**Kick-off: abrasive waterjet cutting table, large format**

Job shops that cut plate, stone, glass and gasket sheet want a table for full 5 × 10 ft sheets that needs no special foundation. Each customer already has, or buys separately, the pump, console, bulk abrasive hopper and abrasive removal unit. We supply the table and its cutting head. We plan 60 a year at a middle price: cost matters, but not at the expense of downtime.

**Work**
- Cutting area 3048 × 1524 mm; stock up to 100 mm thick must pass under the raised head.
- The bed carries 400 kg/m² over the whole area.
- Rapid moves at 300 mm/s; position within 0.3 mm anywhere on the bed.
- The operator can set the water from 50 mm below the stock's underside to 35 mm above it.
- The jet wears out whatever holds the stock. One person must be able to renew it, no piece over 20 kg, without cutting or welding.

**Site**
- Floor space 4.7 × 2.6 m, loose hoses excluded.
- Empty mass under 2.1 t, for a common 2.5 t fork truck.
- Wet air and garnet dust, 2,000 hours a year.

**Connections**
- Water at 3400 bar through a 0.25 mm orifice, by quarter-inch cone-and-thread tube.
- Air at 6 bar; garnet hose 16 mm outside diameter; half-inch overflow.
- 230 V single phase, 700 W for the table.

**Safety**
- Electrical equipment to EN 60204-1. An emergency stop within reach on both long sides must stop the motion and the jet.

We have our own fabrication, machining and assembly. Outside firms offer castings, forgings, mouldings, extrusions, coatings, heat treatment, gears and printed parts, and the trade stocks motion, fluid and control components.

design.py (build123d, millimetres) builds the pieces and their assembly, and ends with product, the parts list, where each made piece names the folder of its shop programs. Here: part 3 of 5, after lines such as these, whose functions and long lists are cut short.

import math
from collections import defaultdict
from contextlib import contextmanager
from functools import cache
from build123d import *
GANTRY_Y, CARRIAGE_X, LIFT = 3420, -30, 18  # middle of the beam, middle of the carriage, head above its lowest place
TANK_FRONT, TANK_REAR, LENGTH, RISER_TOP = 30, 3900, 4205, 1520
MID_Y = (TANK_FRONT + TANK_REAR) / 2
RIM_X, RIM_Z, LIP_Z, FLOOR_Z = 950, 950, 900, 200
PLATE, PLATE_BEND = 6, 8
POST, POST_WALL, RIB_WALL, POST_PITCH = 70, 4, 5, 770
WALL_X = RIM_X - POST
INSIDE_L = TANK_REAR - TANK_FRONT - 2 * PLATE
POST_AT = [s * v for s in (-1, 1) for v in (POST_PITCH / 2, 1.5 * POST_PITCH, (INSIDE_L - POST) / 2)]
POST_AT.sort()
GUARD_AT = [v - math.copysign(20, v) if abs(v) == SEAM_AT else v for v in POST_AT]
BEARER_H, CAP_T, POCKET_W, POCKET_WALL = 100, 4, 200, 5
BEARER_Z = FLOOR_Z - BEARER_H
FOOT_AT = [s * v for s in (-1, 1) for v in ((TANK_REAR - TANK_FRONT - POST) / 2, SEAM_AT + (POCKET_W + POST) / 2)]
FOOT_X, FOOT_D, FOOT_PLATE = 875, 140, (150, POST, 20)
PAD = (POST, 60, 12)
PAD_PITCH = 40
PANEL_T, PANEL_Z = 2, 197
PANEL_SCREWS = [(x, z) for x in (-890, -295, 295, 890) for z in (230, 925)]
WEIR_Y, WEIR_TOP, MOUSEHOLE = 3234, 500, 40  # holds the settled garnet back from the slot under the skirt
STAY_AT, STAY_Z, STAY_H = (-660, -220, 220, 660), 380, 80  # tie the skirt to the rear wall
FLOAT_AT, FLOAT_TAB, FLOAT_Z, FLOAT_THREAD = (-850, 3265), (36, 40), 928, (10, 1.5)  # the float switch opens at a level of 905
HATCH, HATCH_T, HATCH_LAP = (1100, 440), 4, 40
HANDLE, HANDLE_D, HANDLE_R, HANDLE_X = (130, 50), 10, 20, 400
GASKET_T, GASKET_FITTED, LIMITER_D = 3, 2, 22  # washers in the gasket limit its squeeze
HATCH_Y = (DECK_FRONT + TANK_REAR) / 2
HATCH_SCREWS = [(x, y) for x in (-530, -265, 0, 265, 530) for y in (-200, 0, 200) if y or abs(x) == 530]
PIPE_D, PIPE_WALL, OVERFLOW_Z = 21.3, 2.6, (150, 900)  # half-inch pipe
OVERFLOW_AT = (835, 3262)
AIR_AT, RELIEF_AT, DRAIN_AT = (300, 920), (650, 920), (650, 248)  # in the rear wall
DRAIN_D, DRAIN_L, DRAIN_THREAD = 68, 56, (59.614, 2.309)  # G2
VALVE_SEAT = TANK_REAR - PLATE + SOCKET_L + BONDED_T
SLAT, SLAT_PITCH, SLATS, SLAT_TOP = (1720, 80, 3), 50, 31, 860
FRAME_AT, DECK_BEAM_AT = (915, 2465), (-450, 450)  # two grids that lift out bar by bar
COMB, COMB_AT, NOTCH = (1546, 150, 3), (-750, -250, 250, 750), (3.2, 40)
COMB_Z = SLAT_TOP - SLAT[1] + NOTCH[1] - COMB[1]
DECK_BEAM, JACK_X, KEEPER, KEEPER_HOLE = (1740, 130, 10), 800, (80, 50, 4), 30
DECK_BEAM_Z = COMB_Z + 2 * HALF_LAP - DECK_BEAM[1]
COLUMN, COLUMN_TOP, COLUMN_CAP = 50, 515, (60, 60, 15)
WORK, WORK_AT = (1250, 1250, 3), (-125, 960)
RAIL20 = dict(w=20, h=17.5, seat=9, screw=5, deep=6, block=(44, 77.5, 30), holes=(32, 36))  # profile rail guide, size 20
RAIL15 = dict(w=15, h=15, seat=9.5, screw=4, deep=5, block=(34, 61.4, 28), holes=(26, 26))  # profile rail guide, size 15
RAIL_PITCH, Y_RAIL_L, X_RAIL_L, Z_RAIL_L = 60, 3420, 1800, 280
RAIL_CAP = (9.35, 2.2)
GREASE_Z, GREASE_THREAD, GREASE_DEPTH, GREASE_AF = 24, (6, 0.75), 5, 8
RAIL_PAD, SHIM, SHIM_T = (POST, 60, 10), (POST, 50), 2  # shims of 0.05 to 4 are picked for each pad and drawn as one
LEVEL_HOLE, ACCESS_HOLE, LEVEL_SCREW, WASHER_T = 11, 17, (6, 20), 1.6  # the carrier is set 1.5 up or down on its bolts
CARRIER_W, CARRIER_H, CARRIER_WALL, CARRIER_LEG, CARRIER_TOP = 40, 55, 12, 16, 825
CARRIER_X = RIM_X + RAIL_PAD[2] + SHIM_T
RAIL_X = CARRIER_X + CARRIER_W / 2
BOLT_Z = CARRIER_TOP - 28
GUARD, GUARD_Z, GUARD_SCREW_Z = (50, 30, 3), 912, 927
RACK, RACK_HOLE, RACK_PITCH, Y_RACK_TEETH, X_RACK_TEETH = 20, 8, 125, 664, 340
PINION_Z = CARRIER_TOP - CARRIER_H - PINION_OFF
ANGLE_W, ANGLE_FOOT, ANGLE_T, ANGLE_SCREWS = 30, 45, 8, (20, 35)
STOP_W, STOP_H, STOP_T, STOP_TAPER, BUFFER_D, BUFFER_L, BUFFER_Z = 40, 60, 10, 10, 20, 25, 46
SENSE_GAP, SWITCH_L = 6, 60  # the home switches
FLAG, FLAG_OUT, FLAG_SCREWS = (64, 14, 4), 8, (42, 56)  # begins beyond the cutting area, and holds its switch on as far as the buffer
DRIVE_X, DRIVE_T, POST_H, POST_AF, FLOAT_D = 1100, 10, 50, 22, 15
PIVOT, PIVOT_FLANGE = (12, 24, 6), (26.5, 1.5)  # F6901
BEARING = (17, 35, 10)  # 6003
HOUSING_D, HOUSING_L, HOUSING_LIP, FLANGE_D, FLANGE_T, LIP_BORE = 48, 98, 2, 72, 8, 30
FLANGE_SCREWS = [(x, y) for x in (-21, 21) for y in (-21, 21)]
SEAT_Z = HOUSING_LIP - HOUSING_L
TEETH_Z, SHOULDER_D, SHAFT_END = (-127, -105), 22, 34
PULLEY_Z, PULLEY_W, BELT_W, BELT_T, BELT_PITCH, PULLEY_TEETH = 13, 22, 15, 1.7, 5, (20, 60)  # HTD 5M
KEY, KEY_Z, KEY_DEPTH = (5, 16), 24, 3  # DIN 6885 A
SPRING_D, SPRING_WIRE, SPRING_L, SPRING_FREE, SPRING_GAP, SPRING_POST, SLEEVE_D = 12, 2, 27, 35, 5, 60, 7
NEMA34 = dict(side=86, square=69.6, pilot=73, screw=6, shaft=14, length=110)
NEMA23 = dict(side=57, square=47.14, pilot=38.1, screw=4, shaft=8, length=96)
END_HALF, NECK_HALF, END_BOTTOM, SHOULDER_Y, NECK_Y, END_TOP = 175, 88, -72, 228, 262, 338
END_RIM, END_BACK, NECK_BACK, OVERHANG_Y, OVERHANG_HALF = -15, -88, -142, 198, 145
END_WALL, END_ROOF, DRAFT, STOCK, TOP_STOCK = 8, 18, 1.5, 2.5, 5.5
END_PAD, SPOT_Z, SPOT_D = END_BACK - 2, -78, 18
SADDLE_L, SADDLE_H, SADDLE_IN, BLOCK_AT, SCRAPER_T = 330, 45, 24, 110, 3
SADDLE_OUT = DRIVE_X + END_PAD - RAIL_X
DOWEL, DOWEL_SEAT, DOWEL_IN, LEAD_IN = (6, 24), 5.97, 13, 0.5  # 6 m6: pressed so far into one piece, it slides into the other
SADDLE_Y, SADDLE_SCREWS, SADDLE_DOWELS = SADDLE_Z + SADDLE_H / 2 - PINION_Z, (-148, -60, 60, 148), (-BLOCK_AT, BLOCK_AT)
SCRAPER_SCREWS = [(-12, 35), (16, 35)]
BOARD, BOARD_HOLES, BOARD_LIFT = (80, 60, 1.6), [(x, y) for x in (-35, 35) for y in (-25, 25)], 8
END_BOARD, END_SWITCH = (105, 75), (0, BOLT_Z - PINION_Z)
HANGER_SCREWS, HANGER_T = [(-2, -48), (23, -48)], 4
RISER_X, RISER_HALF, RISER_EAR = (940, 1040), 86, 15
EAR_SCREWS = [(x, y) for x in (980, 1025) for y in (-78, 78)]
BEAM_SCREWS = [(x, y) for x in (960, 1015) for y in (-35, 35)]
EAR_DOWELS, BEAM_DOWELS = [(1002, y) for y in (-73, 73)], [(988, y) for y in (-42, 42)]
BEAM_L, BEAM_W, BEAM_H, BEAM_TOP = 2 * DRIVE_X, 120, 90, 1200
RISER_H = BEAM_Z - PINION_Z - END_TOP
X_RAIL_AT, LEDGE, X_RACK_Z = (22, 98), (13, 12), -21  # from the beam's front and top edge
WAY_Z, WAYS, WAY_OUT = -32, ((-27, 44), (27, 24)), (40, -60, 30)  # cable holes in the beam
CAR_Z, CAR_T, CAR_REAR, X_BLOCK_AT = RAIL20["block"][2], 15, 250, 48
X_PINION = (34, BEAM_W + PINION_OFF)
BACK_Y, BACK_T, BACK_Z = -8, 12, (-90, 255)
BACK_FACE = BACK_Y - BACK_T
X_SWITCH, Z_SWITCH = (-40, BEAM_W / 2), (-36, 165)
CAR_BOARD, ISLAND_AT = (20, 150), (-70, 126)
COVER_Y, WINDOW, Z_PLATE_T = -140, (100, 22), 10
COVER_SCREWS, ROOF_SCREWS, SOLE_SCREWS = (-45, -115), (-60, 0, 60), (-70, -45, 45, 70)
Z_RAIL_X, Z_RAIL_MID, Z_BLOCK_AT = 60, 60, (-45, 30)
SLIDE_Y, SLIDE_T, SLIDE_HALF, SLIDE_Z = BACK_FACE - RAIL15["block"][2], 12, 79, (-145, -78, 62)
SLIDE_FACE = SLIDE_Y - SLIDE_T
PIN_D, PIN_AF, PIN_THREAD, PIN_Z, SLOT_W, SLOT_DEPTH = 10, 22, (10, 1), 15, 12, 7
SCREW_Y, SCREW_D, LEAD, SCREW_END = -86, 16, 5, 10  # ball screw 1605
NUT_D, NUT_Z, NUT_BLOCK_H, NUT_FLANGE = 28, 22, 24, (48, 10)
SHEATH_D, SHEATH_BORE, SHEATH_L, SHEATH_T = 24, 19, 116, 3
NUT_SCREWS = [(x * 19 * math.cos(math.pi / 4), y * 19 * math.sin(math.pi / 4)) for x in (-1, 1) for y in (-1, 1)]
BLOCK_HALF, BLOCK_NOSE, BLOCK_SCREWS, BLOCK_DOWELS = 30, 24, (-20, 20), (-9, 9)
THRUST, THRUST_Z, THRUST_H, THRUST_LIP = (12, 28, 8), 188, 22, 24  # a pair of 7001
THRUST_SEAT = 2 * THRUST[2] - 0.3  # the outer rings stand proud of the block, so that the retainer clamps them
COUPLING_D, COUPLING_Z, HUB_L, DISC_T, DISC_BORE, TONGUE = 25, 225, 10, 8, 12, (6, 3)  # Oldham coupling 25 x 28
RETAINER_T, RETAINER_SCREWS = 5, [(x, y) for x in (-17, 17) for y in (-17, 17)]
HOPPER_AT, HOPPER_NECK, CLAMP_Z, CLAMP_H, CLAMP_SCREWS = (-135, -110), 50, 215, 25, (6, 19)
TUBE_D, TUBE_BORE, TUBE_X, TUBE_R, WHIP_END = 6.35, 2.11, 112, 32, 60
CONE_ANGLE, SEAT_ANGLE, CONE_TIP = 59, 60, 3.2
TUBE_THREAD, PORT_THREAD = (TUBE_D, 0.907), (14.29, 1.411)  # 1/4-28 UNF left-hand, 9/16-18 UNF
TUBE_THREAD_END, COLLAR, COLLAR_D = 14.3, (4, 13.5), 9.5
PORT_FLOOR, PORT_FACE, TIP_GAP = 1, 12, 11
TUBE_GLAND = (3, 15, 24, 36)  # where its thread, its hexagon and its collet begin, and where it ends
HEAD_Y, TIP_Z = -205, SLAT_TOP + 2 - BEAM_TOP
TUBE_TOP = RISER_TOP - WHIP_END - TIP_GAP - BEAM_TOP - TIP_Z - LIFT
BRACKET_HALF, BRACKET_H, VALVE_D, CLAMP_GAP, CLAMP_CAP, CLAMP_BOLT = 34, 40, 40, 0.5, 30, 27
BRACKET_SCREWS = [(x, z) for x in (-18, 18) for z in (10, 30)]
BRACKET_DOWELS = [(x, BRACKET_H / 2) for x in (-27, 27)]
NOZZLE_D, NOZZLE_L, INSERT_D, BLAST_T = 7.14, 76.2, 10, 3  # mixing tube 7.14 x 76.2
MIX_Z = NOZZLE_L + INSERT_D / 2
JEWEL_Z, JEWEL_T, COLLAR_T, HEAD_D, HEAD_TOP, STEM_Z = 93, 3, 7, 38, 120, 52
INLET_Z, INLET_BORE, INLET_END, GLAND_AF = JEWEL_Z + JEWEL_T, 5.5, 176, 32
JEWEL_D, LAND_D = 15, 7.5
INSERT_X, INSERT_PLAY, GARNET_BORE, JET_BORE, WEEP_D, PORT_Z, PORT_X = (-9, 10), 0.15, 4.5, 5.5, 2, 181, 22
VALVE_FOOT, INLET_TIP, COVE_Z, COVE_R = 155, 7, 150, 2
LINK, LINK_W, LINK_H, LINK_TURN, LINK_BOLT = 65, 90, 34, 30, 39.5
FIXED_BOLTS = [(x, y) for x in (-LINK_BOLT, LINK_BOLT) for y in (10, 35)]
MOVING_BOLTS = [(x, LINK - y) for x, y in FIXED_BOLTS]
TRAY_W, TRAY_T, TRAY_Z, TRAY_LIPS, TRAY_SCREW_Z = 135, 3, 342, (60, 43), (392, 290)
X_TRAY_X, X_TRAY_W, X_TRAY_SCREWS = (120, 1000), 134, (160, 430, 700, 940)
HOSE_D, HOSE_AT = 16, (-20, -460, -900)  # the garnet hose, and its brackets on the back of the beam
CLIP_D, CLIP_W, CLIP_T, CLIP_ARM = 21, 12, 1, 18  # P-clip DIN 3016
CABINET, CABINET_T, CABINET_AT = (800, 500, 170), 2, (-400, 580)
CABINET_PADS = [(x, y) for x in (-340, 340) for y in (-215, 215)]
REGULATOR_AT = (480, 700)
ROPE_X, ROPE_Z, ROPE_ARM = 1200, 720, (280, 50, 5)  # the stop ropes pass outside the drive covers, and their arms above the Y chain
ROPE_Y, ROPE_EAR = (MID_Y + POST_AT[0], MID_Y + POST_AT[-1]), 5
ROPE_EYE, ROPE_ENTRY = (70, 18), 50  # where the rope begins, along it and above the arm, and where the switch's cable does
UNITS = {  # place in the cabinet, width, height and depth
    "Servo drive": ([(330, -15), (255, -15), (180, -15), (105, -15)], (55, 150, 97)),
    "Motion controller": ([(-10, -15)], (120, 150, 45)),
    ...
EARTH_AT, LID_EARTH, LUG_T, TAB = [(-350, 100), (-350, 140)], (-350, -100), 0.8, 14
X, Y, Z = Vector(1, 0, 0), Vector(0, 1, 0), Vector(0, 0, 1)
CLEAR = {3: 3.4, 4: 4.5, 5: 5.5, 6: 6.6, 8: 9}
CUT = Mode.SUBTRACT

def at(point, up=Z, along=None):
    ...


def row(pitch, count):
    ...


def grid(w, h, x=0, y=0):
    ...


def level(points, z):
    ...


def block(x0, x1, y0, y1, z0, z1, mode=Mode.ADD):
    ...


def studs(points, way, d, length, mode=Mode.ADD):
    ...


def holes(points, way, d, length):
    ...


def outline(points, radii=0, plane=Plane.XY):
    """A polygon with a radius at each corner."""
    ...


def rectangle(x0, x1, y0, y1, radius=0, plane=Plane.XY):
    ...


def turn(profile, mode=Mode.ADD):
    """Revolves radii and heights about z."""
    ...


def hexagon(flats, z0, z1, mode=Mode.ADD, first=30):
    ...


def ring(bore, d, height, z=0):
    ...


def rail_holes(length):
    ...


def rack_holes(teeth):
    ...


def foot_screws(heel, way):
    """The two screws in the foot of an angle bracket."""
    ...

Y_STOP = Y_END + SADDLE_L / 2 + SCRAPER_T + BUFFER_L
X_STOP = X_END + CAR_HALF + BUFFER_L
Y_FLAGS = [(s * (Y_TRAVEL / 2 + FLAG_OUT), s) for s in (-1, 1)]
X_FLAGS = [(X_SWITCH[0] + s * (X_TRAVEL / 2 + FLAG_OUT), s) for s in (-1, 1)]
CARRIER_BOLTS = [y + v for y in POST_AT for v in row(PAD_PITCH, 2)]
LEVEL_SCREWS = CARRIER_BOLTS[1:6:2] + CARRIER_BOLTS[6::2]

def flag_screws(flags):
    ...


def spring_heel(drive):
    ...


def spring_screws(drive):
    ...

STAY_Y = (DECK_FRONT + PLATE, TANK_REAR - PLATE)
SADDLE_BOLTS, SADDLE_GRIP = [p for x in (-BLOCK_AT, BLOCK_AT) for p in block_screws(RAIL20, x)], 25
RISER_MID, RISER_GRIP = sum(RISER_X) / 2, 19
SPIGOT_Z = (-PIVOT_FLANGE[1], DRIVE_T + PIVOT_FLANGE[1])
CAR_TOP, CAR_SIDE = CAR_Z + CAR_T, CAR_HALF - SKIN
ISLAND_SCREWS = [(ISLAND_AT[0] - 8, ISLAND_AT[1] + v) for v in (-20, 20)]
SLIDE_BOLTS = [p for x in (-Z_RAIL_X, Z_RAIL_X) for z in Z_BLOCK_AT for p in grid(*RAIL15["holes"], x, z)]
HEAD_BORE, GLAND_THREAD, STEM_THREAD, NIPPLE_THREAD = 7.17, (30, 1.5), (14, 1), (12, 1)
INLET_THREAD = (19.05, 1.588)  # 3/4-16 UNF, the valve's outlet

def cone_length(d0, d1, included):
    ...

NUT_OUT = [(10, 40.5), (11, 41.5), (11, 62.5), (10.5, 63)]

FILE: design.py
def motor_stator(frame, length, plug):
    """Flange on z = 0, body below, the encoder under the rear cap; plug: where its cable ends."""
    side = frame["side"] / 2
    corners = lambda s, c: [(i * a, j * b) for i, j, a, b in ((1, 1, s, s - c), (1, 1, s - c, s), (-1, 1, s - c, s), (-1, 1, s, s - c),
                                                              (-1, -1, s, s - c), (-1, -1, s - c, s), (1, -1, s - c, s), (1, -1, s, s - c))]
    with BuildPart() as part:
        extrude(rectangle(-side, side, -side, side, 4), 10, -Z)
        extrude(outline(corners(side, 0.2 * side)), length - 20, -Z)
        extrude(outline(corners(side - 1, 0.25 * side)), length, -Z)
        studs([(0, 0, 0)], Z, frame["pilot"], 1.6)
        studs([Vector(plug[0]) - Vector(plug[1]) * 8], Vector(plug[1]), 13, 8)
        holes([(0, 0, 2)], -Z, frame["shaft"] + 0.06, length - 6)
        holes([(0, 0, -12)], -Z, 0.6 * frame["side"] + 0.6, length - 44)
        holes(level(grid(frame["square"], frame["square"]), 0), -Z, frame["screw"], 9)
    return part.part


def motor_rotor(frame, length, shaft):
    with BuildPart() as part:
        studs([(0, 0, 6 - length)], Z, frame["shaft"], length - 6 + shaft)
        studs([(0, 0, -12.1)], -Z, 0.6 * frame["side"], length - 44.2)
        block(-10, 10, frame["shaft"] / 2 - 0.5, frame["shaft"], shaft - 18, shaft, CUT)
        if frame is NEMA34:
            with BuildSketch(Plane.YZ.offset(frame["shaft"] / 2 - KEY_DEPTH)):
                with Locations((0, KEY_Z)):
                    SlotOverall(KEY[1], KEY[0], rotation=90)
            extrude(amount=KEY[0], mode=CUT)
    return part.part


Y_PLUG, X_PLUG, Z_PLUG = ((0, -47, -32), (0, -1, 0)), ((32, 16, -28), (1, 0, 0)), ((0, -32, -98), (0, -1, 0))
Z_MOTOR_L, Z_SHAFT = 110, 24


def pulley_radius(teeth):
    return teeth * BELT_PITCH / math.pi / 2 - 0.57


def pulley(teeth, bore, keyed):
    r = pulley_radius(teeth)
    with BuildPart() as part:
        with BuildSketch():
            Circle(r)
            with PolarLocations(r - 0.6, teeth):
                Circle(1.55, mode=CUT)
        extrude(amount=PULLEY_W)
        studs([(0, 0, 0), (0, 0, PULLEY_W - 1.5)], Z, 2 * r + 6, 1.5)
        holes([(0, 0, 0)], Z, bore, PULLEY_W)
        if keyed:
            block(0, bore / 2 + 2.3, -KEY[0] / 2, KEY[0] / 2, 0, PULLEY_W, CUT)
        if teeth == PULLEY_TEETH[0]:
            holes([(0, 0, PULLEY_W / 2)], Y, 4, r + 1)
    return part.part


def belt(drive):
    small, large = (pulley_radius(n) + 0.02 for n in PULLEY_TEETH)
    motor = Vector(drive["motor"])
    lean = math.degrees(math.acos((large - small) / motor.length))
    sides = [motor.normalized().rotate(Axis.Z, s * lean) for s in (-1, 1)]
    with BuildPart() as part:
        for grow, mode in ((BELT_T, Mode.ADD), (0, CUT)):
            with BuildSketch(Plane.XY.offset((PULLEY_W - BELT_W) / 2)):
                with BuildLine():
                    near, far = [s * (large + grow) for s in sides], [motor + s * (small + grow) for s in sides]
                    ThreePointArc(near[0], motor.normalized() * -(large + grow), near[1])
                    Line(near[1], far[1])
                    ThreePointArc(far[1], motor + motor.normalized() * (small + grow), far[0])
                    Line(far[0], near[0])
                make_face()
            extrude(amount=BELT_W, dir=Z, mode=mode)
    return part.part


def make_key():
    with BuildPart() as part:
        with BuildSketch(Plane.YZ):
            SlotOverall(KEY[1], KEY[0], rotation=90)
        extrude(amount=KEY[0])
    return part.part


def bearing_ring(size, outer):
    bore, d, width = size
    race = bore + 0.32 * (d - bore)
    with BuildPart() as part:
        add(ring(race + 0.06, d, width) if outer else ring(bore, race, width))
        chamfer(part.edges().filter_by(GeomType.CIRCLE).group_by(SortBy.RADIUS)[-1 if outer else 0], 0.3)
    return part.part


def pivot_ring(outer):
    """Flange on z = 0; the seals lie below the faces of the inner ring."""
    with BuildPart() as part:
        add(bearing_ring(PIVOT, outer))
        if outer:
            add(ring(PIVOT[1] - 2, *PIVOT_FLANGE))
            for z, way in ((0, Z), (PIVOT[2], -Z)):
                holes([(0, 0, z)], way, PIVOT[1] - 2.6, 0.3)
    return part.part


SHOULDER_Z, SCREW_TOP, SCREW_TAIL = THRUST_Z + THRUST_H - THRUST_SEAT, 237, 10
NUT_TOP = NUT_Z + 32


def make_ball_screw():
    with BuildPart() as part:
        r, journal = SCREW_D / 2, THRUST[0] / 2
        turn([(0, SCREW_END), (r, SCREW_END), (r, SHOULDER_Z), (journal, SHOULDER_Z), (journal, 223), (SCREW_TAIL / 2, 223), (SCREW_TAIL / 2, SCREW_TOP), (0, SCREW_TOP)])
    return part.part


def make_ball_nut():
    with BuildPart() as part:
        studs([(0, 0, 0)], -Z, *NUT_FLANGE)
        block(-30, 30, -20, 20, -10, 0, Mode.INTERSECT)
        studs([(0, 0, 0)], Z, NUT_D, NUT_TOP - NUT_Z)
        holes([(0, 0, -10)], Z, SCREW_D + 0.06, 50)
        holes(level(NUT_SCREWS, -10), Z, CLEAR[5], 10)
    return part.part


def coupling_hub(bore):
    """Slit to clamp its shaft; its tongue runs along y."""
    w, h = TONGUE
    with BuildPart() as part:
        studs([(0, 0, 0)], Z, COUPLING_D, HUB_L + h)
        for s in (-1, 1):
            block(s * w / 2, s * COUPLING_D, -COUPLING_D, COUPLING_D, HUB_L, HUB_L + h, CUT)
        holes([(0, 0, 0)], Z, bore, HUB_L + h)
        block(0, COUPLING_D, -0.5, 0.5, 0, HUB_L - 1, CUT)
    return part.part


def make_coupling_disc():
    """Slides without backlash on the tongues of both hubs, in two crossed slots, so the motor may stand 1 off the screw's axis."""
    half, deep = TONGUE[0] / 2, TONGUE[1] + 0.5
    with BuildPart() as part:
        add(ring(DISC_BORE, COUPLING_D, DISC_T))
        block(-half, half, -COUPLING_D, COUPLING_D, 0, deep, CUT)
        block(-COUPLING_D, COUPLING_D, -half, half, DISC_T - deep, DISC_T, CUT)
    return part.part


BELLOWS_Z = (NUT_Z + NUT_BLOCK_H + LIFT, THRUST_Z)


def make_bellows():
    height, folds = BELLOWS_Z[1] - BELLOWS_Z[0], 8
    pleats = [(20 if k % 2 else 14, 9 + (height - 9) * k / (2 * folds)) for k in range(2 * folds + 1)]
    with BuildPart() as part:
        turn([(14, 0), *pleats, *((r + 1, z) for r, z in pleats[::-1]), (15, 0)])
    return part.part


def chain_link(hinged, pinned):
    """An enclosed link along y, which bends toward z. An end link has solid cheeks for its bolts."""
    w, h, cheek = LINK_W / 2, LINK_H / 2, 7
    with BuildPart() as part:
        block(-w, w, 0, LINK, -h, h)
        studs([(-w, y, 0) for y, end in ((0, hinged), (LINK, pinned)) if end], X, LINK_H, LINK_W)
        block(cheek - w, w - cheek, -h, LINK + h, 2.5 - h, h - 2.5, CUT)
        for y, way, end in ((0, 1, hinged), (LINK, -1, pinned)):
            if end:
                block(cheek - w, w - cheek, y - way * h, y + way * 0.6, -h, h, CUT)
                block(cheek - w, w - cheek, y, y + way * 5.5, 0, h, CUT)
        if hinged:
            block(3.4 - w, w - 3.4, -h, h + 0.5, 2.5 - h, h - 2.5, CUT)
            for s in (-1, 1):
                block(s * (w - cheek), s * (w - 3.4), -h, h + 0.5, -h, h, CUT)
            holes([(-w, 0, 0)], X, 10.2, LINK_W)
        for s in (-1, 1):
            if pinned:
                block(s * (w - 3.6), s * w, LINK - h - 0.5, LINK + h, -h, h, CUT)
                studs([(s * (w - 3.6), LINK, 0)], X * s, 10, 3.2)
            if not (hinged and pinned):
                block(s * (w - 11), s * w, (h + 3) * hinged, LINK - (h + 3) * pinned, -h, h)
        if not (hinged and pinned):
            holes(level(MOVING_BOLTS if hinged else FIXED_BOLTS, -h), Z, CLEAR[5], LINK_H)
    return part.part


def make_stop_button():
    with BuildPart() as part:
        turn([(0, -14), (11, -14), (11, 8), (15, 8), (15, 26), (20, 28), (20, 42), (15, 48), (0, 48)])
    return part.part


def make_stop_collar():
    with BuildPart() as part:
        turn([(11.2, 0), (28, 0), (28, 6), (26, 8), (11.2, 8)])
    return part.part


def make_stop_contacts():
    with BuildPart() as part:
        studs([(0, 0, 0)], -Z, 30, 10)
        block(-10, 10, -18, 18, -48, -10)
        holes([(0, 0, 0)], -Z, 22, 9.5)
    return part.part


def make_valve_island():
    with BuildPart() as part:
        block(-16, 16, -26, 26, 0, 4)
        block(-16, 16, -14, 14, 4, 22)
        for x in (-8, 8):
            block(x - 7.5, x + 7.5, -14, 14, 22, 44)
        holes([(x - ISLAND_AT[0], z - ISLAND_AT[1], 0) for x, z in ISLAND_SCREWS], Z, CLEAR[4], 4)
    return part.part


def grommet(ways, hole, lip, wall):
    seat, outer = hole / 2, hole / 2 + lip
    with BuildPart() as part:
        turn([(0, 2), (outer, 2), (outer, 0), (seat, 0), (seat, -wall), (outer, -wall), (outer, -2 - wall), (0, -2 - wall)])
        for x, y, d in ways:
            holes([(x, y, 2)], -Z, d, wall + 4)
    return part.part


def make_gland():
    with BuildPart() as part:
        turn([(4.5, -8), (8, -8), (8, 3.5), (7.6, 3.5), (7.6, 5.5), (10.6, 5.5), (10.6, 19), (7.6, 25), (4.5, 25)])
        hexagon(19, 0, 3.5)
        holes([(0, 0, 0)], Z, 9, 3.5)
    return part.part


def make_panel_socket():
    with BuildPart() as part:
        turn([(0, -14), (8, -14), (8, 0), (13, 0), (13, 4), (10, 4), (10, 18), (8, 18), (8, 8), (0, 8)])
    return part.part


def make_main_switch():
    with BuildPart() as part:
        turn([(0, -11), (11, -11), (11, 0), (14, 0), (14, 10), (0, 10)])
        block(-24, 24, -24, 24, 0, 4)
        block(-18, 18, -4, 4, 8, 24)
    return part.part


def make_switch_contacts():
    with BuildPart() as part:
        studs([(0, 0, 0)], -Z, 30, 10)
        block(-22, 22, -22, 22, -50, -10)
        holes([(0, 0, 0)], -Z, 22, 9.5)
    return part.part


def make_earth_lug():
    with BuildPart() as part:
        add(ring(4.3, 8, LUG_T))
        block(3, 16, -2, 2, 0, LUG_T)
        block(9, 16, -2, 2, 0, 4)
    return part.part


def cabinet_unit(name):
    """A cased unit with two screw tabs and a terminal strip."""
    w, h, depth = UNITS[name][1]
    with BuildPart() as part:
        block(-w / 2, w / 2, -h / 2, h / 2, 0, depth - 10)
        block(-9, 9, 8 - h / 2, h / 2 - 8, 0, depth)
        block(-10, 10, -h / 2 - TAB, h / 2 + TAB, 0, 2)
        holes([(0, s * (h + TAB) / 2, 0) for s in (-1, 1)], Z, CLEAR[4], 2)
        for y in row(h / 8, 6):
            block(-w / 2, 2 - w / 2, y - 2, y + 2, 10, depth - 20, CUT)
    return part.part


def make_mini_hopper():
    """z = 0 where it rests on its clamp: the pot above, the metering disc below."""
    with BuildPart() as part:
        r = HOPPER_NECK / 2
        turn([(2.25, -140), (3.4, -140), (3.4, -120), (r - 4, -115), (r, -110), (r, 0), (34, 0), (40, 14), (40, 118), (37, 118), (37, 16), (18, -8), (2.25, -60)])
        block(-66, -36, -14, 14, 70, 108)
        studs([(-51, 0, 70)], -Z, 18, 20)
    return part.part


HOPPER_TOP = 220


def make_hopper_head():
    """The inlet with its pinch valve and gauge."""
    with BuildPart() as part:
        turn([(0, 108), (37, 108), (37, 118), (40, 118), (40, 128), (34, 134), (34, 160), (30, 164), (30, 188), (14, 192), (14, HOPPER_TOP), (0, HOPPER_TOP)])
        studs([(0, 0, HOPPER_TOP - 16)], X, 22, 45)
        studs([(0, -25, 168)], -Y, 42, 26)
        studs([(30, 0, 150), (28, 0, 176)], X, 12, 20)
    return part.part


def make_pressure_tube():
    """From the valve's port along x, then up."""
    rise, cone = TUBE_TOP - PORT_Z, cone_length(CONE_TIP, TUBE_D, CONE_ANGLE)
    with BuildPart() as part:
        with BuildLine() as path:
            FilletPolyline((cone, 0, 0), (TUBE_X - PORT_X, 0, 0), (TUBE_X - PORT_X, 0, rise - cone), radius=TUBE_R)
        with BuildSketch(Plane.YZ.offset(cone)):
            Circle(TUBE_D / 2)
            Circle(TUBE_BORE / 2, mode=CUT)
        sweep(path=path.wire())
        with Locations(at((0, 0, 0), X), at((TUBE_X - PORT_X, 0, rise), -Z)):
            add(coned_tube(cone))
    return part.part


def coned_tube(length):
    """Along z from its tip."""
    with BuildPart() as part:
        cone = cone_length(CONE_TIP, TUBE_D, CONE_ANGLE)
        turn(dict.fromkeys([(TUBE_BORE / 2, 0), (CONE_TIP / 2, 0), (TUBE_D / 2, cone), (TUBE_D / 2, length), (TUBE_BORE / 2, length)]))
    return part.part


def tube_port(tip, way):
    """The thread for a gland and the seat for the tube's cone; way: along the tube."""
    holes([Vector(tip) + way * PORT_FLOOR], way, PORT_THREAD[0], PORT_FACE - PORT_FLOOR)
    mouth = CONE_TIP + 2 * PORT_FLOOR * math.tan(math.radians(SEAT_ANGLE / 2))
    with Locations(at(Vector(tip) + way * PORT_FLOOR, -way)):
        Cone(mouth / 2, TUBE_BORE / 2, cone_length(TUBE_BORE, mouth, SEAT_ANGLE), align=(Align.CENTER, Align.CENTER, Align.MIN), mode=CUT)


OUTLET_FLOOR = INLET_END - 6


def make_jet_valve():
    """Needle valve: the air cylinder lifts the needle, disc springs shut it."""
    top, r, outlet = SLIDE_Z[0] + BRACKET_H - TIP_Z, VALVE_D / 2, INLET_THREAD[0] / 2
    seat = [(INLET_TIP / 2 + (INLET_END - z) * math.tan(math.radians(SEAT_ANGLE / 2)), z) for z in (INLET_END + 1, OUTLET_FLOOR)]
    with BuildPart() as part:
        turn([(outlet, VALVE_FOOT), (r, VALVE_FOOT), (r, top), (r + 3, top), (r + 3, top + 12), (17, top + 12), (17, 300), (10, 300), (10, 287), (0, 287), (0, PORT_Z + 2),
              (TUBE_BORE / 2, PORT_Z + 2), (TUBE_BORE / 2, INLET_END + 1), *seat, (outlet, OUTLET_FLOOR)])
        studs([(12, 0, PORT_Z)], X, 22, PORT_X + PORT_FACE - 12)
        tube_port((PORT_X, 0, PORT_Z), X)
        holes([(0, 0, PORT_Z)], X, TUBE_BORE, PORT_X)
    return part.part


ACTUATOR_TOP = 372


def make_valve_actuator():
    with BuildPart() as part:
        turn([(0, 288), (10, 288), (10, 300), (26, 300), (35, 306), (35, 354), (30, 360), (7, 360), (7, ACTUATOR_TOP), (0, ACTUATOR_TOP)])
    return part.part


def make_tube_gland():
    """Turns freely on the collar and pushes it; its collet grips the tube beyond the thread, and takes the bending."""
    start, flats, collet, end = TUBE_GLAND
    with BuildPart() as part:
        studs([(0, 0, start)], Z, PORT_THREAD[0], flats - start)
        hexagon(16, flats, collet)
        hexagon(13, collet, end)
        holes([(0, 0, start)], Z, COLLAR_D + 0.2, COLLAR[1] - start)
        holes([(0, 0, start)], Z, TUBE_D + 0.2, collet - start)
        holes([(0, 0, collet)], Z, TUBE_D, end - collet)
    return part.part


def make_tube_coupling():
    with BuildPart() as part:
        hexagon(19, -PORT_FACE, TIP_GAP + PORT_FACE)
        tube_port((0, 0, 0), -Z)
        tube_port((0, 0, TIP_GAP), Z)
        holes([(0, 0, 0)], Z, TUBE_BORE, TIP_GAP)
    return part.part


def make_orifice():
    with BuildPart() as part:
        low, r = MIX_Z + INSERT_D / 2 + 0.2, HEAD_BORE / 2 - 0.02
        turn([(2.5, low), (r, low), (r, JEWEL_Z), (JEWEL_D / 2, JEWEL_Z), (JEWEL_D / 2, INLET_Z), (0.127, INLET_Z), (0.127, INLET_Z - 0.6), (0.7, INLET_Z - 1), (0.7, low + 2.5)])
    return part.part


def make_mixing_tube():
    with BuildPart() as part:
        r = NOZZLE_D / 2
        turn([(0.381, 0), (1.8, 0), (r, 8), (r, NOZZLE_L), (2, NOZZLE_L), (0.381, NOZZLE_L - 8)])
    return part.part


def make_collet():
    with BuildPart() as part:
        turn([(NOZZLE_D / 2, 42.5), (4, 42.5), (5.5, 48.5), (5.5, STEM_Z), (NOZZLE_D / 2, STEM_Z)])
        block(0, 6, -0.4, 0.4, 42, STEM_Z, CUT)
    return part.part


def make_spray_shield():
    with BuildPart() as part:
        lip = NUT_OUT[1][0] - 0.25  # only two narrow lips grip the collet nut, so that a hand pulls it off
        revolve(outline([(lip, 62), (18, 62), (33, 48), (33, 1), (30, 1), (30, 44), (18, 50), (lip, 50)], [0, 6, 16, 0, 0, 10, 0, 0], Plane.XZ), Axis.Z)
        holes([(0, 0, 52)], Z, 2 * NUT_OUT[1][0] + 1, 8)
    return part.part


def make_hose_clip():
    """Its tab lies on z = 0, and the hose runs along x."""
    with BuildPart() as part:
        block(-CLIP_W / 2, CLIP_W / 2, -CLIP_W / 2, CLIP_ARM, 0, CLIP_T)
        studs([(-CLIP_W / 2, CLIP_ARM, CLIP_D / 2)], X, CLIP_D, CLIP_W)
        holes([(-CLIP_W / 2, CLIP_ARM, CLIP_D / 2)], X, HOSE_D, CLIP_W)
        holes([(0, 0, 0)], Z, 5.3, CLIP_T)
    return part.part


def make_rope_switch():
    """Stands on z = 0; its rope goes off along y, and its cable the other way."""
    reach, up = ROPE_EYE
    with BuildPart() as part:
        block(-26, 26, -10, 10, 0, ROPE_EAR)
        block(-14, 14, -35, 45, 0, 36)
        studs([(0, 45, up)], Y, 12, reach - 45)
        studs([(0, -35, up)], -Y, 16, ROPE_ENTRY - 35)
        studs([(0, 10, 36)], Z, 14, 8)
        holes([(x, 0, 0) for x in row(PAD_PITCH, 2)], Z, CLEAR[5], ROPE_EAR)
    return part.part


def make_rope_anchor():
    """Stands on z = 0; its rope goes off along y."""
    reach, up = ROPE_EYE
    with BuildPart() as part:
        block(-26, 26, -10, 10, 0, ROPE_EAR)
        block(-6, 6, -10, 10, 0, 26)
        studs([(0, 10, up)], Y, 10, reach - 10)
        holes([(x, 0, 0) for x in row(PAD_PITCH, 2)], Z, CLEAR[5], ROPE_EAR)
    return part.part


def make_clinch_nut():
    with BuildPart() as part:
        turn([(2, -0.9), (2.7, -0.9), (2.7, 0), (3.95, 0), (3.95, 2), (2, 2)])
    return part.part

# ================================================================ where each copy goes, in the order of assembly
# Cap screws, drive posts and the stop post on the gantry, the carriage and the slide go in with medium thread locker.
# Button screws clamp thin sheet and stretch too little to stay tight: they are bought with a nylon locking patch on the thread.
PLACES, BODIES, JOINS, ORDER = defaultdict(list), defaultdict(list), [], []
BENCH = [ORDER]


class Station:
    """Puts copies on one body, with places and ways measured in one frame."""

    def __init__(self, frame, body):
        self.frame, self.body = frame, body

    def point(self, *p):
        return (self.frame * Pos(*p)).position

    def way(self, way):
        return self.point(way) - self.frame.position

    def place(self, piece, *spots, body=None):
        names = []
        for spot in spots or [Pos()]:
            PLACES[piece].append(self.frame * (spot if isinstance(spot, Location) else Pos(spot)))
            names.append(f"{piece}-{len(PLACES[piece])}")
        BODIES[body or self.body] += names
        return names

    def step(self, names, way=Z, travel=60, **words):
        BENCH[-1].append({"put": names, **(words or {"from": numbers(self.way(way)), "travel": travel})})
        return names

    def put(self, piece, *spots, way=Z, travel=60, body=None):
        return self.step(self.place(piece, *spots, body=body), way, travel)

    def screws(self, piece, points, way):
        """Screws whose heads bear at the points and face that way."""
        return self.put(piece, *[at(p, way) for p in points], way=way, travel=int(piece.rpartition("x")[2]) + 1)

    @contextmanager
    def aside(self, name, way=Z, travel=200):
        """What is put inside this block is built on the bench, and then comes in as one."""
        BENCH.append([])
        yield
        steps = BENCH.pop()
        BENCH[-1].append({"group": name, "steps": steps})
        self.step(["@" + name], way, travel)


def numbers(v):
    return [round(c, 4) + 0 for c in v]


def join(these, those, how):
    """Joins the copies pair by pair, or all of them to one."""
    JOINS.extend([a, b, how] for a, b in zip(these, those * len(these) if len(those) == 1 else those))


world = Station(Pos(), "frame")
SIDES = {"right": 1, "left": -1}
sides = {name: Station(Pos(0, MID_Y) * Rot(0, 0, 90 - 90 * s), "frame") for name, s in SIDES.items()}
ends = {name: Station(at((s * DRIVE_X, GANTRY_Y, PINION_Z), X * s, Y * s), "gantry") for name, s in SIDES.items()}
beam = Station(Pos(0, GANTRY_Y - BEAM_W / 2, BEAM_TOP), "gantry")
carriage = Station(beam.frame * Pos(CARRIAGE_X), "carriage")
x_drive = Station(carriage.frame * Pos(*X_PINION, CAR_TOP + POST_H), "carriage")
slide = Station(carriage.frame * Pos(0, 0, LIFT), "slide")
head = Station(slide.frame * Pos(0, HEAD_Y, TIP_Z), "slide")
cabinet = Station(at((CABINET_AT[0], TANK_REAR + PAD[2] + LUG_T, CABINET_AT[1]), Y, -X), "frame")


def fit_dowels(station, seat, mouths, way):
    """A round dowel and a diamond pin with its lands across the line between them; pressed into a piece, they stand out that way."""
    first, second = (Vector(p) - way * DOWEL_IN for p in mouths)
    for piece, foot in (("Dowel 6x24", first), ("Diamond pin", second)):
        join(station.put(piece, at(foot, way, (second - first).normalized()), way=way, travel=DOWEL[1] + 2), seat, "press")


def fit_tank():
    """One MIG weldment, leak tested and painted."""
    floor = []
    for piece, y in zip(("Floor plate", "Floor plate", "Drain floor plate"), row(INSIDE_L / 3, 3)):
        floor += world.put(piece, (0, MID_Y + y, FLOOR_Z))
    join(floor[:2], floor[1:], "weld")
    under = lambda y: floor[min(max(int((y + INSIDE_L / 2) // (INSIDE_L / 3)), 0), 2)]
    across = lambda x, y: at((x, MID_Y + y, FLOOR_Z - BEARER_H / 2), X, Y)
    bearer_at = sorted(FOOT_AT + [POST_AT[1], POST_AT[4]])
    bearers = world.put("Bearer", *[across(CAP_T - RIM_X, y) for y in bearer_at], way=-Z)
    pockets = world.put("Fork pocket", *[across(-RIM_X, y) for y in POST_AT[2:4]], way=-Z, travel=120)
    join(bearers + pockets, [under(y) for y in bearer_at + POST_AT[2:4]], "weld")
    for x in (-RIM_X, RIM_X - CAP_T):
        join(world.put("Bearer cap", *[across(x, y) for y in bearer_at], way=X * math.copysign(1, x)), bearers, "weld")
        plates = world.put("Foot plate", *[(math.copysign(FOOT_X, x), MID_Y + y, BEARER_Z - FOOT_PLATE[2]) for y in FOOT_AT], way=-Z)
        join(plates, [bearers[bearer_at.index(y)] for y in FOOT_AT], "weld")
    join(world.put("Overflow pipe", (*OVERFLOW_AT, OVERFLOW_Z[0])), floor[2:], "weld")
    spots = [(x, f + y) for f in FRAME_AT for y in DECK_BEAM_AT for x in (-JACK_X, JACK_X)]
    columns = world.put("Deck column", *level(spots, FLOOR_Z + PLATE))
    join(columns, [under(y - MID_Y) for x, y in spots], "weld")
    join(world.put("Column cap", *level(spots, COLUMN_TOP)), columns, "weld")
    walls = {}
    for name, side in sides.items():
        s = SIDES[name]
        walls[name] = [side.put(piece, (WALL_X, 0, FLOOR_Z + PLATE))[0] for piece in ("Long side wall", "Short side wall")]
        long, short = walls[name]
        join([long, long, short, long], [under(-s * INSIDE_L / 3), floor[1], under(s * INSIDE_L / 3), short], "weld")
        posts = side.put("Post", *[(WALL_X + POST / 2, y, FLOOR_Z) for y in POST_AT], way=X, travel=100)
        join(posts, [long] * 4 + [short] * 2, "weld")
        join(posts, (bearers[:2] + pockets + bearers[-2:])[::s], "weld")
        join(side.put("Rail pad", *[at((RIM_X, y, BOLT_Z), X, Y) for y in POST_AT], way=X), posts, "weld")
        arms = [at((RIM_X + ROPE_ARM[0] / 2, y + ROPE_ARM[1] / 2, ROPE_Z), -Z, X) for y in POST_AT[::5]]
        join(side.put("Rope arm", *arms, way=X), posts[::5], "weld")
        if s < 0:
            join(side.put("Tray gusset", *[at((RIM_X, y + PLATE / 2, TRAY_Z), -Y, X) for y in POST_AT[1:]], way=X), posts[1:], "weld")
    front = world.put("Front wall", at((0, TANK_FRONT + PLATE, FLOOR_Z), -Y, X), way=-Y)
    rear = world.put("Rear wall", at((0, TANK_REAR, FLOOR_Z), -Y, X), way=Y)
    join([floor[0], walls["right"][0], walls["left"][1]], front, "weld")
    join([floor[2], walls["right"][1], walls["left"][0]], rear, "weld")
    stays = world.put("Skirt stay", *[at((x - PLATE / 2, sum(STAY_Y) / 2, STAY_Z), X, Y) for x in STAY_AT], way=-Y)
    join(stays, rear, "weld")
    chamber = world.put("Air chamber", (0, HATCH_Y, RIM_Z), travel=760)
    join([rear[0], walls["right"][1], walls["left"][0], *stays], chamber, "weld")
    join(world.put("Float tab", (*FLOAT_AT, FLOAT_Z), way=-Y), chamber, "weld")
    join([floor[2], walls["right"][1], walls["left"][0]], world.put("Settling weir", at((0, WEIR_Y + PLATE, FLOOR_Z + PLATE), -Y, X), travel=760), "weld")
    for piece, spots in (("Weld socket", [AIR_AT, RELIEF_AT]), ("Drain socket", [DRAIN_AT])):
        join(world.put(piece, *[at((x, TANK_REAR - PLATE, z), Y) for x, z in spots], way=Y), rear, "weld")
    pads = [(CABINET_AT[0] + x, CABINET_AT[1] + z) for x, z in CABINET_PADS] + [REGULATOR_AT]
    join(world.put("Weld pad", *[at((x, TANK_REAR, z), Y, X) for x, z in pads], way=Y), rear, "weld")
    join(world.put("Panel boss", *[at((x, TANK_FRONT, z), -Y) for x, z in PANEL_SCREWS], way=-Y), front, "weld")


def fit_tank_fittings():
    for k, (x, y) in enumerate((x, MID_Y + y) for y in FOOT_AT for x in (-FOOT_X, FOOT_X)):
        with world.aside(f"foot {k + 1}", -Z, 80):
            world.step(world.place("Foot", (x, y, 0)) + world.place("Foot stud", (x, y, 0)))
            world.put("Thin nut M20", (x, y, BEARER_Z - FOOT_PLATE[2] - 10), travel=90)
    world.put("Front panel", at((0, 0, (PANEL_Z + RIM_Z) / 2), Y, -X), way=-Y)
    world.screws("Button screw M6x12", [(x, 0, z) for x, z in PANEL_SCREWS], -Y)
    world.put("Hatch gasket", (0, HATCH_Y, RIM_Z))
    screws, top = [(x, HATCH_Y + y) for x, y in HATCH_SCREWS], RIM_Z + GASKET_FITTED + HATCH_T
    world.put("Large washer M6", *level(screws, RIM_Z))
    with world.aside("hatch"):
        hatch = world.put("Hatch", (0, HATCH_Y, RIM_Z + GASKET_FITTED))
        join(world.put("Hatch handle", *[(x, HATCH_Y, top) for x in (-HANDLE_X, HANDLE_X)]), hatch, "weld")
    world.put("Bonded seal M6", *level(screws, top))
    world.screws("Button screw M6x16", level(screws, top + 1), Z)
    for piece, (x, z) in (("Level valve", AIR_AT), ("Relief valve", RELIEF_AT)):
        world.put("Bonded seal 21", at((x, VALVE_SEAT, z), -Y), way=Y, travel=20)
        world.put(piece, at((x, VALVE_SEAT, z), Y, X), way=Y, travel=20)
    world.put("Drain valve", at((DRAIN_AT[0], TANK_REAR - PLATE + DRAIN_L, DRAIN_AT[1]), Y, -X), way=Y, travel=30)  # with thread sealant
    world.step(world.place("Float switch", (*FLOAT_AT, FLOAT_Z)), path=[[0, 0, -20], [0, -100, 0], [0, 0, 150]])
    world.put("Thin nut M10", (*FLOAT_AT, FLOAT_Z + PLATE), travel=20)
    world.put("Air regulator", at((REGULATOR_AT[0], TANK_REAR + PAD[2], REGULATOR_AT[1]), Y, -X), way=Y)
    world.screws("Button screw M8x12", [(REGULATOR_AT[0] + x, TANK_REAR + PAD[2] + 3, REGULATOR_AT[1]) for x in row(PAD_PITCH, 2)], Y)


def fit_deck():
    """Beams stand on jack bolts, combs in the beams and slats in the combs; each lifts out by itself when the jet has worn it."""
    for k, middle in enumerate(FRAME_AT):
        spots = [(x, middle + y) for y in DECK_BEAM_AT for x in (-JACK_X, JACK_X)]
        world.put("Nut M16", *level(spots, COLUMN_TOP + COLUMN_CAP[2]))
        jacks, beams = world.put("Jack bolt", *level(spots, DECK_BEAM_Z - 10), travel=75), []
        for y in DECK_BEAM_AT:
            with world.aside(f"deck beam {2 * k + len(beams) + 1}", travel=400):
                beams += world.put("Deck beam", at((0, middle + y, DECK_BEAM_Z), -Y, X))
                join(world.put("Deck keeper", *[(x, middle + y, DECK_BEAM_Z - KEEPER[2]) for x in (-JACK_X, JACK_X)], way=-Z), beams[-1:], "weld")
        combs = world.put("Slat carrier", *[at((x, middle, COMB_Z), X, Y) for x in COMB_AT])
        slats = world.put("Slat", *[at((0, middle + y, SLAT_TOP), -Y, X) for y in row(SLAT_PITCH, SLATS)])
        join([b for b in beams for _ in range(2)], jacks, "rests")
        for one in beams:
            join(combs, [one], "rests")
        for one in combs:
            join(slats, [one], "rests")
    sheet = world.put("Workpiece", (*WORK_AT, SLAT_TOP))
    under = [f"Slat-{k + 1}" for k, p in enumerate(PLACES["Slat"]) if abs(p.position.Y - WORK_AT[1]) < WORK[1] / 2]
    join(sheet * len(under), under, "rests")


def fit_stops(station, spots):
    """spots: the heel of each stop bracket, and the way its foot points."""
    for heel, way in spots:
        station.put("Stop bracket", at(heel, Z, way.cross(Z)))
        station.screws("Cap screw M6x20", foot_screws(heel + Z * STOP_T, way), Z)
        station.put("Buffer", at(heel + Z * BUFFER_Z, -way), way=-way, travel=10)


def fit_rail(station, piece, length):
    """Along the station's x, on the threads that were drilled through this very rail; flush caps keep the garnet out of the screw holes."""
    rail = station.put(piece)
    station.screws("Cap screw M5x20", [(x, 0, RAIL20["seat"]) for x in rail_holes(length)], Z)
    join(station.put("Rail cap", *[(x, 0, RAIL20["h"] - RAIL_CAP[1]) for x in rail_holes(length)], travel=5), rail, "press")


def block_pair(apart, y=0):
    """Two guide blocks with their grease ports outward."""
    return [Pos(s * apart, y) * Rot(0, 0, 90 - 90 * s) for s in (-1, 1)]


def fit_nipples(station, piece, apart, y=0):
    for s in (-1, 1):
        station.put(piece, at((s * (apart + RAIL20["block"][1] / 2), y, GREASE_Z), X * s, Y), way=X * s, travel=30)


def fit_flags(station, flags):
    """On the station's xy plane, along x."""
    station.put("Switch flag", *[at((start, 0, 0), Z, X * s) for start, s in flags], travel=20)
    station.screws("Button screw M5x12", [(x, 0, FLAG[2]) for x in flag_screws(flags)], Z)


def fit_side_rails():
    """With the tank levelled and filled, each carrier is shimmed to a taut wire and jacked level on its bolts, and then they are tightened."""
    for side in sides.values():
        side.put("Rail shim", *[at((CARRIER_X - SHIM_T, y, BOLT_Z), X, Y) for y in POST_AT], way=X)
        side.put("Rail carrier", (CARRIER_X, 0, CARRIER_TOP), way=X)
        side.put("Washer M8", *[at((CARRIER_X + CARRIER_WALL, y, BOLT_Z), X) for y in CARRIER_BOLTS], way=X, travel=CARRIER_W)
        side.screws("Cap screw M8x25", [(CARRIER_X + CARRIER_WALL + WASHER_T, y, BOLT_Z) for y in CARRIER_BOLTS], X)
        side.screws("Set screw M6x20", [(CARRIER_X + CARRIER_WALL / 2, y, BOLT_Z + 4 + LEVEL_SCREW[1]) for y in LEVEL_SCREWS], Z)
        fit_flags(Station(side.frame * at((CARRIER_X + CARRIER_W, 0, BOLT_Z), X, Y), "frame"), Y_FLAGS)
        x, z = CARRIER_X + CARRIER_WALL + RACK, CARRIER_TOP - CARRIER_H
        side.put("Y rack", at((x - RACK / 2, 0, z), -Z, Y), way=X)
        side.screws("Cap screw M5x30", [(x, y, z - RACK_HOLE) for y in rack_holes(Y_RACK_TEETH)], X)
        fit_rail(Station(side.frame * at((RAIL_X, 0, CARRIER_TOP), Z, Y), "frame"), "Y rail", Y_RAIL_L)
    for name, s in SIDES.items():
        rail = Station(at((s * RAIL_X, GANTRY_Y, CARRIER_TOP), Z, Y * -s), "gantry")
        rail.put("Guide block 20", *block_pair(BLOCK_AT), way=X * -s, travel=420)
        saddle = Station(rail.frame * Pos(0, 0, RAIL20["block"][2]), "gantry")
        with saddle.aside(f"{name} saddle"):
            fit_dowels(saddle, saddle.put("Saddle"), [(x, SADDLE_OUT, SADDLE_H / 2) for x in SADDLE_DOWELS], Y)
            for v in (-1, 1):
                saddle.put("Scraper", at((v * SADDLE_L / 2 - SCRAPER_T * (v < 0), 0, 0), X, Y), way=X * v)
                saddle.screws("Button screw M4x10", [(v * (SADDLE_L / 2 + SCRAPER_T), y, z) for y, z in SCRAPER_SCREWS], X * v)
        saddle.screws("Cap screw M5x30", level(SADDLE_BOLTS, SADDLE_GRIP), Z)
        fit_nipples(rail, "Long grease nipple", BLOCK_AT)
        fit_stops(sides[name], [(Vector(RAIL_X, v * Y_STOP, CARRIER_TOP), Y * v) for v in (-1, 1)])
        sides[name].put("Drip guard", at((RIM_X, 0, GUARD_Z), Z, -Y), way=X)
        sides[name].screws("Button screw M5x10", [(RIM_X + GUARD[2], y, GUARD_SCREW_Z) for y in GUARD_AT], X)


def fit_switch(station, face, way, seat):
    """A home switch in a tapped hole, locked by a nut that lies seat behind its face."""
    station.put("Home switch", at(face, way), way=way, travel=SWITCH_L + 5)
    station.put("Thin nut M12", at(Vector(face) + way * seat, way), way=way, travel=30)


def fit_board(station, piece):
    station.put("Board spacer", *level(BOARD_HOLES, 0), travel=10)
    station.put(piece, (0, 0, BOARD_LIFT), travel=20)
    station.screws("Cap screw M3x6", level(BOARD_HOLES, BOARD_LIFT + BOARD[2]), Z)


def fit_gantry_ends():
    """Only the left one has dowels for its riser: the right one is tightened after it has found the gauge of the rails."""
    for name, end in ends.items():
        with end.aside(f"{name} gantry end"):
            casting = end.put("Gantry end")
            join(end.put("Housing seal", (0, 0, END_BACK + END_WALL), travel=80), casting, "glue")
            if name == "left":
                fit_dowels(end, casting, [(y, END_TOP, x - DRIVE_X) for x, y in EAR_DOWELS], Y)
                end.put("Chain hanger", way=-Z)
                end.screws("Button screw M6x12", level(HANGER_SCREWS, END_PAD - HANGER_T), -Z)
        end.screws("Cap screw M8x30", [(x, SADDLE_Y, SPOT_Z) for x in SADDLE_SCREWS], Z)
        face = CARRIER_X + CARRIER_W + SENSE_GAP - DRIVE_X
        fit_switch(end, (*END_SWITCH, face), Z, -POST_H - face)
        fit_board(Station(end.frame * Pos(*END_BOARD, -POST_H), "gantry"), "End board")


def fit_beam():
    middle = BEAM_W / 2
    with beam.aside("beam"):
        extrusion = beam.put("Beam")
        join(beam.put("Beam grommet", at((WAY_OUT[0], BEAM_W, WAY_OUT[1]), Y), way=Y, travel=12), extrusion, "snap")
        for s in (-1, 1):
            with beam.aside(f"riser {(s + 3) // 2}", -Z, 60):
                riser = beam.put("Beam riser", Pos(s * RISER_MID, middle, -BEAM_H - RISER_H) * Rot(0, 0, 90 - 90 * s))
                fit_dowels(beam, riser, [(s * x, middle + y, -BEAM_H) for x, y in BEAM_DOWELS], Z)
            beam.screws("Cap screw M8x30", [(s * x, middle + y, -BEAM_H - RISER_GRIP) for x, y in BEAM_SCREWS], -Z)
        for y in X_RAIL_AT:
            fit_rail(Station(beam.frame * Pos(0, y), "gantry"), "X rail", X_RAIL_L)
        beam.put("X rack", at((X_PINION[0], BEAM_W, X_RACK_Z), Y, X))
        beam.screws("Cap screw M5x30", [(X_PINION[0] + x, BEAM_W + RACK_HOLE, X_RACK_Z + RACK / 2) for x in rack_holes(X_RACK_TEETH)], Z)
        fit_flags(Station(beam.frame * Pos(0, middle), "gantry"), X_FLAGS)
    beam.screws("Cap screw M6x25", [(s * x, middle + y, RISER_EAR - BEAM_H - RISER_H) for s in (-1, 1) for x, y in EAR_SCREWS], Z)
    for y in X_RAIL_AT:
        carriage.put("Guide block 20", *block_pair(X_BLOCK_AT, y), way=X, travel=1050)
        fit_nipples(carriage, "Grease nipple", X_BLOCK_AT, y)
    fit_stops(beam, [(Vector(s * X_STOP, middle, 0), X * s) for s in (-1, 1)])
    beam.put("Beam tray", (0, BEAM_W, -BEAM_H), way=Y)
    beam.screws("Button screw M5x10", [(x, BEAM_W + TRAY_T, WAY_OUT[1]) for x in X_TRAY_SCREWS], Y)


MOTOR_FIXINGS = {"Y": ("Washer M6", 1.6, "Cap screw M6x20"), "X": ("Washer M4", 0.8, "Button screw M4x16")}


def fit_drive(station, name, drive, turned):
    """Motor, belt stage and pinion on a plate that a spring draws toward the rack; turned: the pinion's angle in its mesh."""
    axis, frame, (mx, my), pull = name[0], drive["frame"], drive["motor"], drive["pull"]
    shaft = Station(station.frame * Rot(0, 0, turned), f"{name} pinion")
    rotor = Station(station.frame * Pos(mx, my) * Rot(0, 0, -90 * (axis == "Y")), f"{name} rotor")
    station.put("Spring bracket", at((drive["spring"][0], spring_heel(drive), -POST_H), Z, X * pull))
    station.screws("Cap screw M6x20", level(spring_screws(drive), ANGLE_T - POST_H), Z)
    pivot, *floating = drive["posts"]
    station.put("Drive post", *level(drive["posts"], 0))
    station.put("Slip washer", *level(floating, SPIGOT_Z[0]))
    with station.aside(f"{name} drive", travel=150):
        station.put("Bearing housing")
        pinion = shaft.put("Pinion shaft", way=-Z, travel=170)
        for z in (SEAT_Z, -BEARING[2]):
            outer, inner = station.place("Bearing 6003 outer", (0, 0, z)), shaft.place("Bearing 6003 inner", (0, 0, z))
            station.step(outer + inner, travel=SHAFT_END - z + 2)
            join(inner, pinion, "press")
            if z == SEAT_Z:
                station.put("Outer spacer", (0, 0, z + BEARING[2]), travel=125)
                shaft.put("Inner spacer", (0, 0, z + BEARING[2]), travel=125)
        station.put(f"{axis} drive plate")
        for z, way in zip(SPIGOT_Z, (Z, -Z)):
            station.step([station.place(f"Pivot bearing {part}", at((*pivot, z), way))[0] for part in ("outer", "inner")], -way, 10)
        station.screws("Cap screw M5x16", level(FLANGE_SCREWS, -FLANGE_T), -Z)
        shaft.put("Pulley spacer")
        shaft.put("Key", (BEARING[0] / 2 - KEY_DEPTH, 0, KEY_Z), way=X, travel=10)
        shaft.put("Shaft pulley", (0, 0, PULLEY_Z))
        shaft.put("Large washer M6", (0, 0, PULLEY_Z + PULLEY_W))
        shaft.screws("Button screw M6x16", [(0, 0, PULLEY_Z + PULLEY_W + 2)], Z)
        station.step(station.place(f"{axis} motor stator", (mx, my, 0)) + rotor.place(f"{axis} motor rotor"), -Z)
        screws, (washer, t, bolt) = grid(frame["square"], frame["square"], mx, my), MOTOR_FIXINGS[axis]
        station.put(washer, *level(screws, DRIVE_T))
        station.screws(bolt, level(screws, DRIVE_T + t), Z)
        if frame is NEMA34:
            rotor.put("Key", (frame["shaft"] / 2 - KEY_DEPTH, 0, KEY_Z), way=X, travel=10)
        rotor.put(f"{axis} motor pulley", (0, 0, PULLEY_Z))
        rotor.put("Set screw M4x6", at((0, frame["shaft"] / 2 - 0.5 + 6, PULLEY_Z + PULLEY_W / 2), Y), way=Y, travel=20)
        station.step(station.place(f"{axis} belt", (0, 0, PULLEY_Z)), in_place="wound")  # an endless belt, slipped on with the small pulley
    station.put("Slip washer", *level(floating, DRIVE_T), travel=20)
    station.put("Lock nut M12", *level(drive["posts"], SPIGOT_Z[1]), travel=20)  # run down until the plate has no shake, and the spring still swings it
    seat = Vector(drive["spring"][0], spring_heel(drive) + pull * ANGLE_T, DRIVE_T / 2)
    station.put("Spring sleeve", at((*drive["spring"], DRIVE_T / 2), Y * pull), way=Y * pull, travel=45)
    station.put("Mesh spring", at(seat, Y * pull), way=Y * pull, travel=30)
    station.put("Large washer M5", at(seat + Y * pull * SPRING_L, Y * pull), travel=20)
    station.screws("Cap screw M5x55", [seat + Y * pull * (SPRING_L + 1.2)], Y * pull)


def fit_z_axis():
    """Back plate, guides, ball screw and slide."""
    front = lambda points, y: [(x, y, z) for x, z in points]
    screw_axis = Station(carriage.frame * Pos(0, SCREW_Y), "Z screw")
    carriage.put("Back plate")
    carriage.put("Stop post", at((0, BACK_FACE, PIN_Z), -Y, Z), way=-Y, travel=15)
    carriage.put("Z rail", *[at((x, BACK_FACE, Z_RAIL_MID), -Y, Z) for x in (-Z_RAIL_X, Z_RAIL_X)], way=-Y)
    carriage.screws("Cap screw M4x20", front([(x, Z_RAIL_MID + z) for x in (-Z_RAIL_X, Z_RAIL_X) for z in rail_holes(Z_RAIL_L)], BACK_FACE - RAIL15["seat"]), -Y)
    for z in Z_BLOCK_AT[::-1]:
        slide.put("Guide block 15", *[at((x, BACK_FACE, z), -Y, Z) for x in (-Z_RAIL_X, Z_RAIL_X)], way=-Z, travel=180)
    carriage.put("Sole plate", (0, 0, BACK_Z[0]), way=-Z)
    carriage.screws("Cap screw M4x20", [(x, BACK_Y, BACK_Z[0] + Z_PLATE_T / 2) for x in SOLE_SCREWS], Y)
    with slide.aside("slide", -Y):
        slide.put("Slide plate", at((0, SLIDE_Y, 0), -Y, X))
        with slide.aside("head bracket", -Y, 60):
            fit_dowels(slide, slide.put("Head bracket", (0, HEAD_Y, SLIDE_Z[0])), [(x, SLIDE_FACE, SLIDE_Z[0] + z) for x, z in BRACKET_DOWELS], Y)
        slide.screws("Cap screw M6x25", [(x, SLIDE_Y, SLIDE_Z[0] + z) for x, z in BRACKET_SCREWS], Y)
        with slide.aside("ball screw", -Y):
            slide.put("Nut block", (0, SCREW_Y, NUT_Z))
            slide.step(slide.place("Ball nut", (0, SCREW_Y, NUT_Z)) + screw_axis.place("Ball screw"), -Z, 220)
            slide.put("Screw sheath", (0, SCREW_Y, NUT_Z - NUT_FLANGE[1]), way=-Z)
            slide.screws("Cap screw M5x25", [(x, SCREW_Y + y, NUT_Z - NUT_FLANGE[1] - SHEATH_T) for x, y in NUT_SCREWS], -Z)
        slide.screws("Cap screw M6x20", [(x, SLIDE_Y, NUT_Z + NUT_BLOCK_H / 2) for x in BLOCK_SCREWS], Y)
    slide.screws("Cap screw M4x16", front(SLIDE_BOLTS, SLIDE_FACE), -Y)
    carriage.put("Bellows", (0, SCREW_Y, BELLOWS_Z[0]), travel=190)
    fit_dowels(carriage, carriage.put("Thrust block", (0, SCREW_Y, THRUST_Z)), [(x, BACK_FACE, THRUST_Z + THRUST_H / 2) for x in BLOCK_DOWELS], Y)
    carriage.screws("Cap screw M6x25", [(x, BACK_Y, THRUST_Z + THRUST_H / 2) for x in BLOCK_SCREWS], Y)
    for z in (SHOULDER_Z, SHOULDER_Z + THRUST[2]):
        outer, inner = carriage.place("Bearing 7001 outer", (0, SCREW_Y, z)), screw_axis.place("Bearing 7001 inner", (0, 0, z))
        carriage.step(outer + inner)
    top = SHOULDER_Z + 2 * THRUST[2]
    screw_axis.put("Screw lock nut", (0, 0, top))
    carriage.put("Bearing retainer", (0, SCREW_Y, top))
    carriage.screws("Cap screw M4x12", [(x, SCREW_Y + y, top + RETAINER_T) for x, y in RETAINER_SCREWS], Z)
    join(["Ball screw-1"], screw_axis.put("Coupling", (0, 0, COUPLING_Z)), "clamp")
    screw_axis.put("Coupling disc", (0, 0, COUPLING_Z + HUB_L))
    roof = BACK_Z[1] + Z_PLATE_T
    with carriage.aside("Z motor"):
        carriage.put("Motor plate", (0, 0, BACK_Z[1]))
        carriage.step(carriage.place("Z motor stator", at((0, SCREW_Y, roof), -Z, X)) + screw_axis.place("Z motor rotor", at((0, 0, roof), -Z, X)))
        carriage.screws("Cap screw M4x16", level(grid(NEMA23["square"], NEMA23["square"], 0, SCREW_Y), BACK_Z[1]), -Z)
        join(["Z motor rotor-1"], screw_axis.put("Coupling motor hub", at((0, 0, COUPLING_Z + 2 * HUB_L + DISC_T), -Z, Y), way=-Z), "clamp")
    carriage.screws("Cap screw M5x20", [(x, BACK_Y - BACK_T / 2, roof) for x in ROOF_SCREWS], Z)
    fit_switch(carriage, (Z_SWITCH[0], SLIDE_Y + 1.5, Z_SWITCH[1]), Y, BACK_Y - SLIDE_Y - 1.5)
    fit_board(Station(carriage.frame * at((CAR_BOARD[0], BACK_Y, CAR_BOARD[1]), Y, -X), "carriage"), "Carriage board")
    carriage.put("Valve island", at((ISLAND_AT[0], BACK_Y, ISLAND_AT[1]), Y, X), way=Y)
    carriage.screws("Cap screw M4x12", front(ISLAND_SCREWS, BACK_Y + 4), Y)
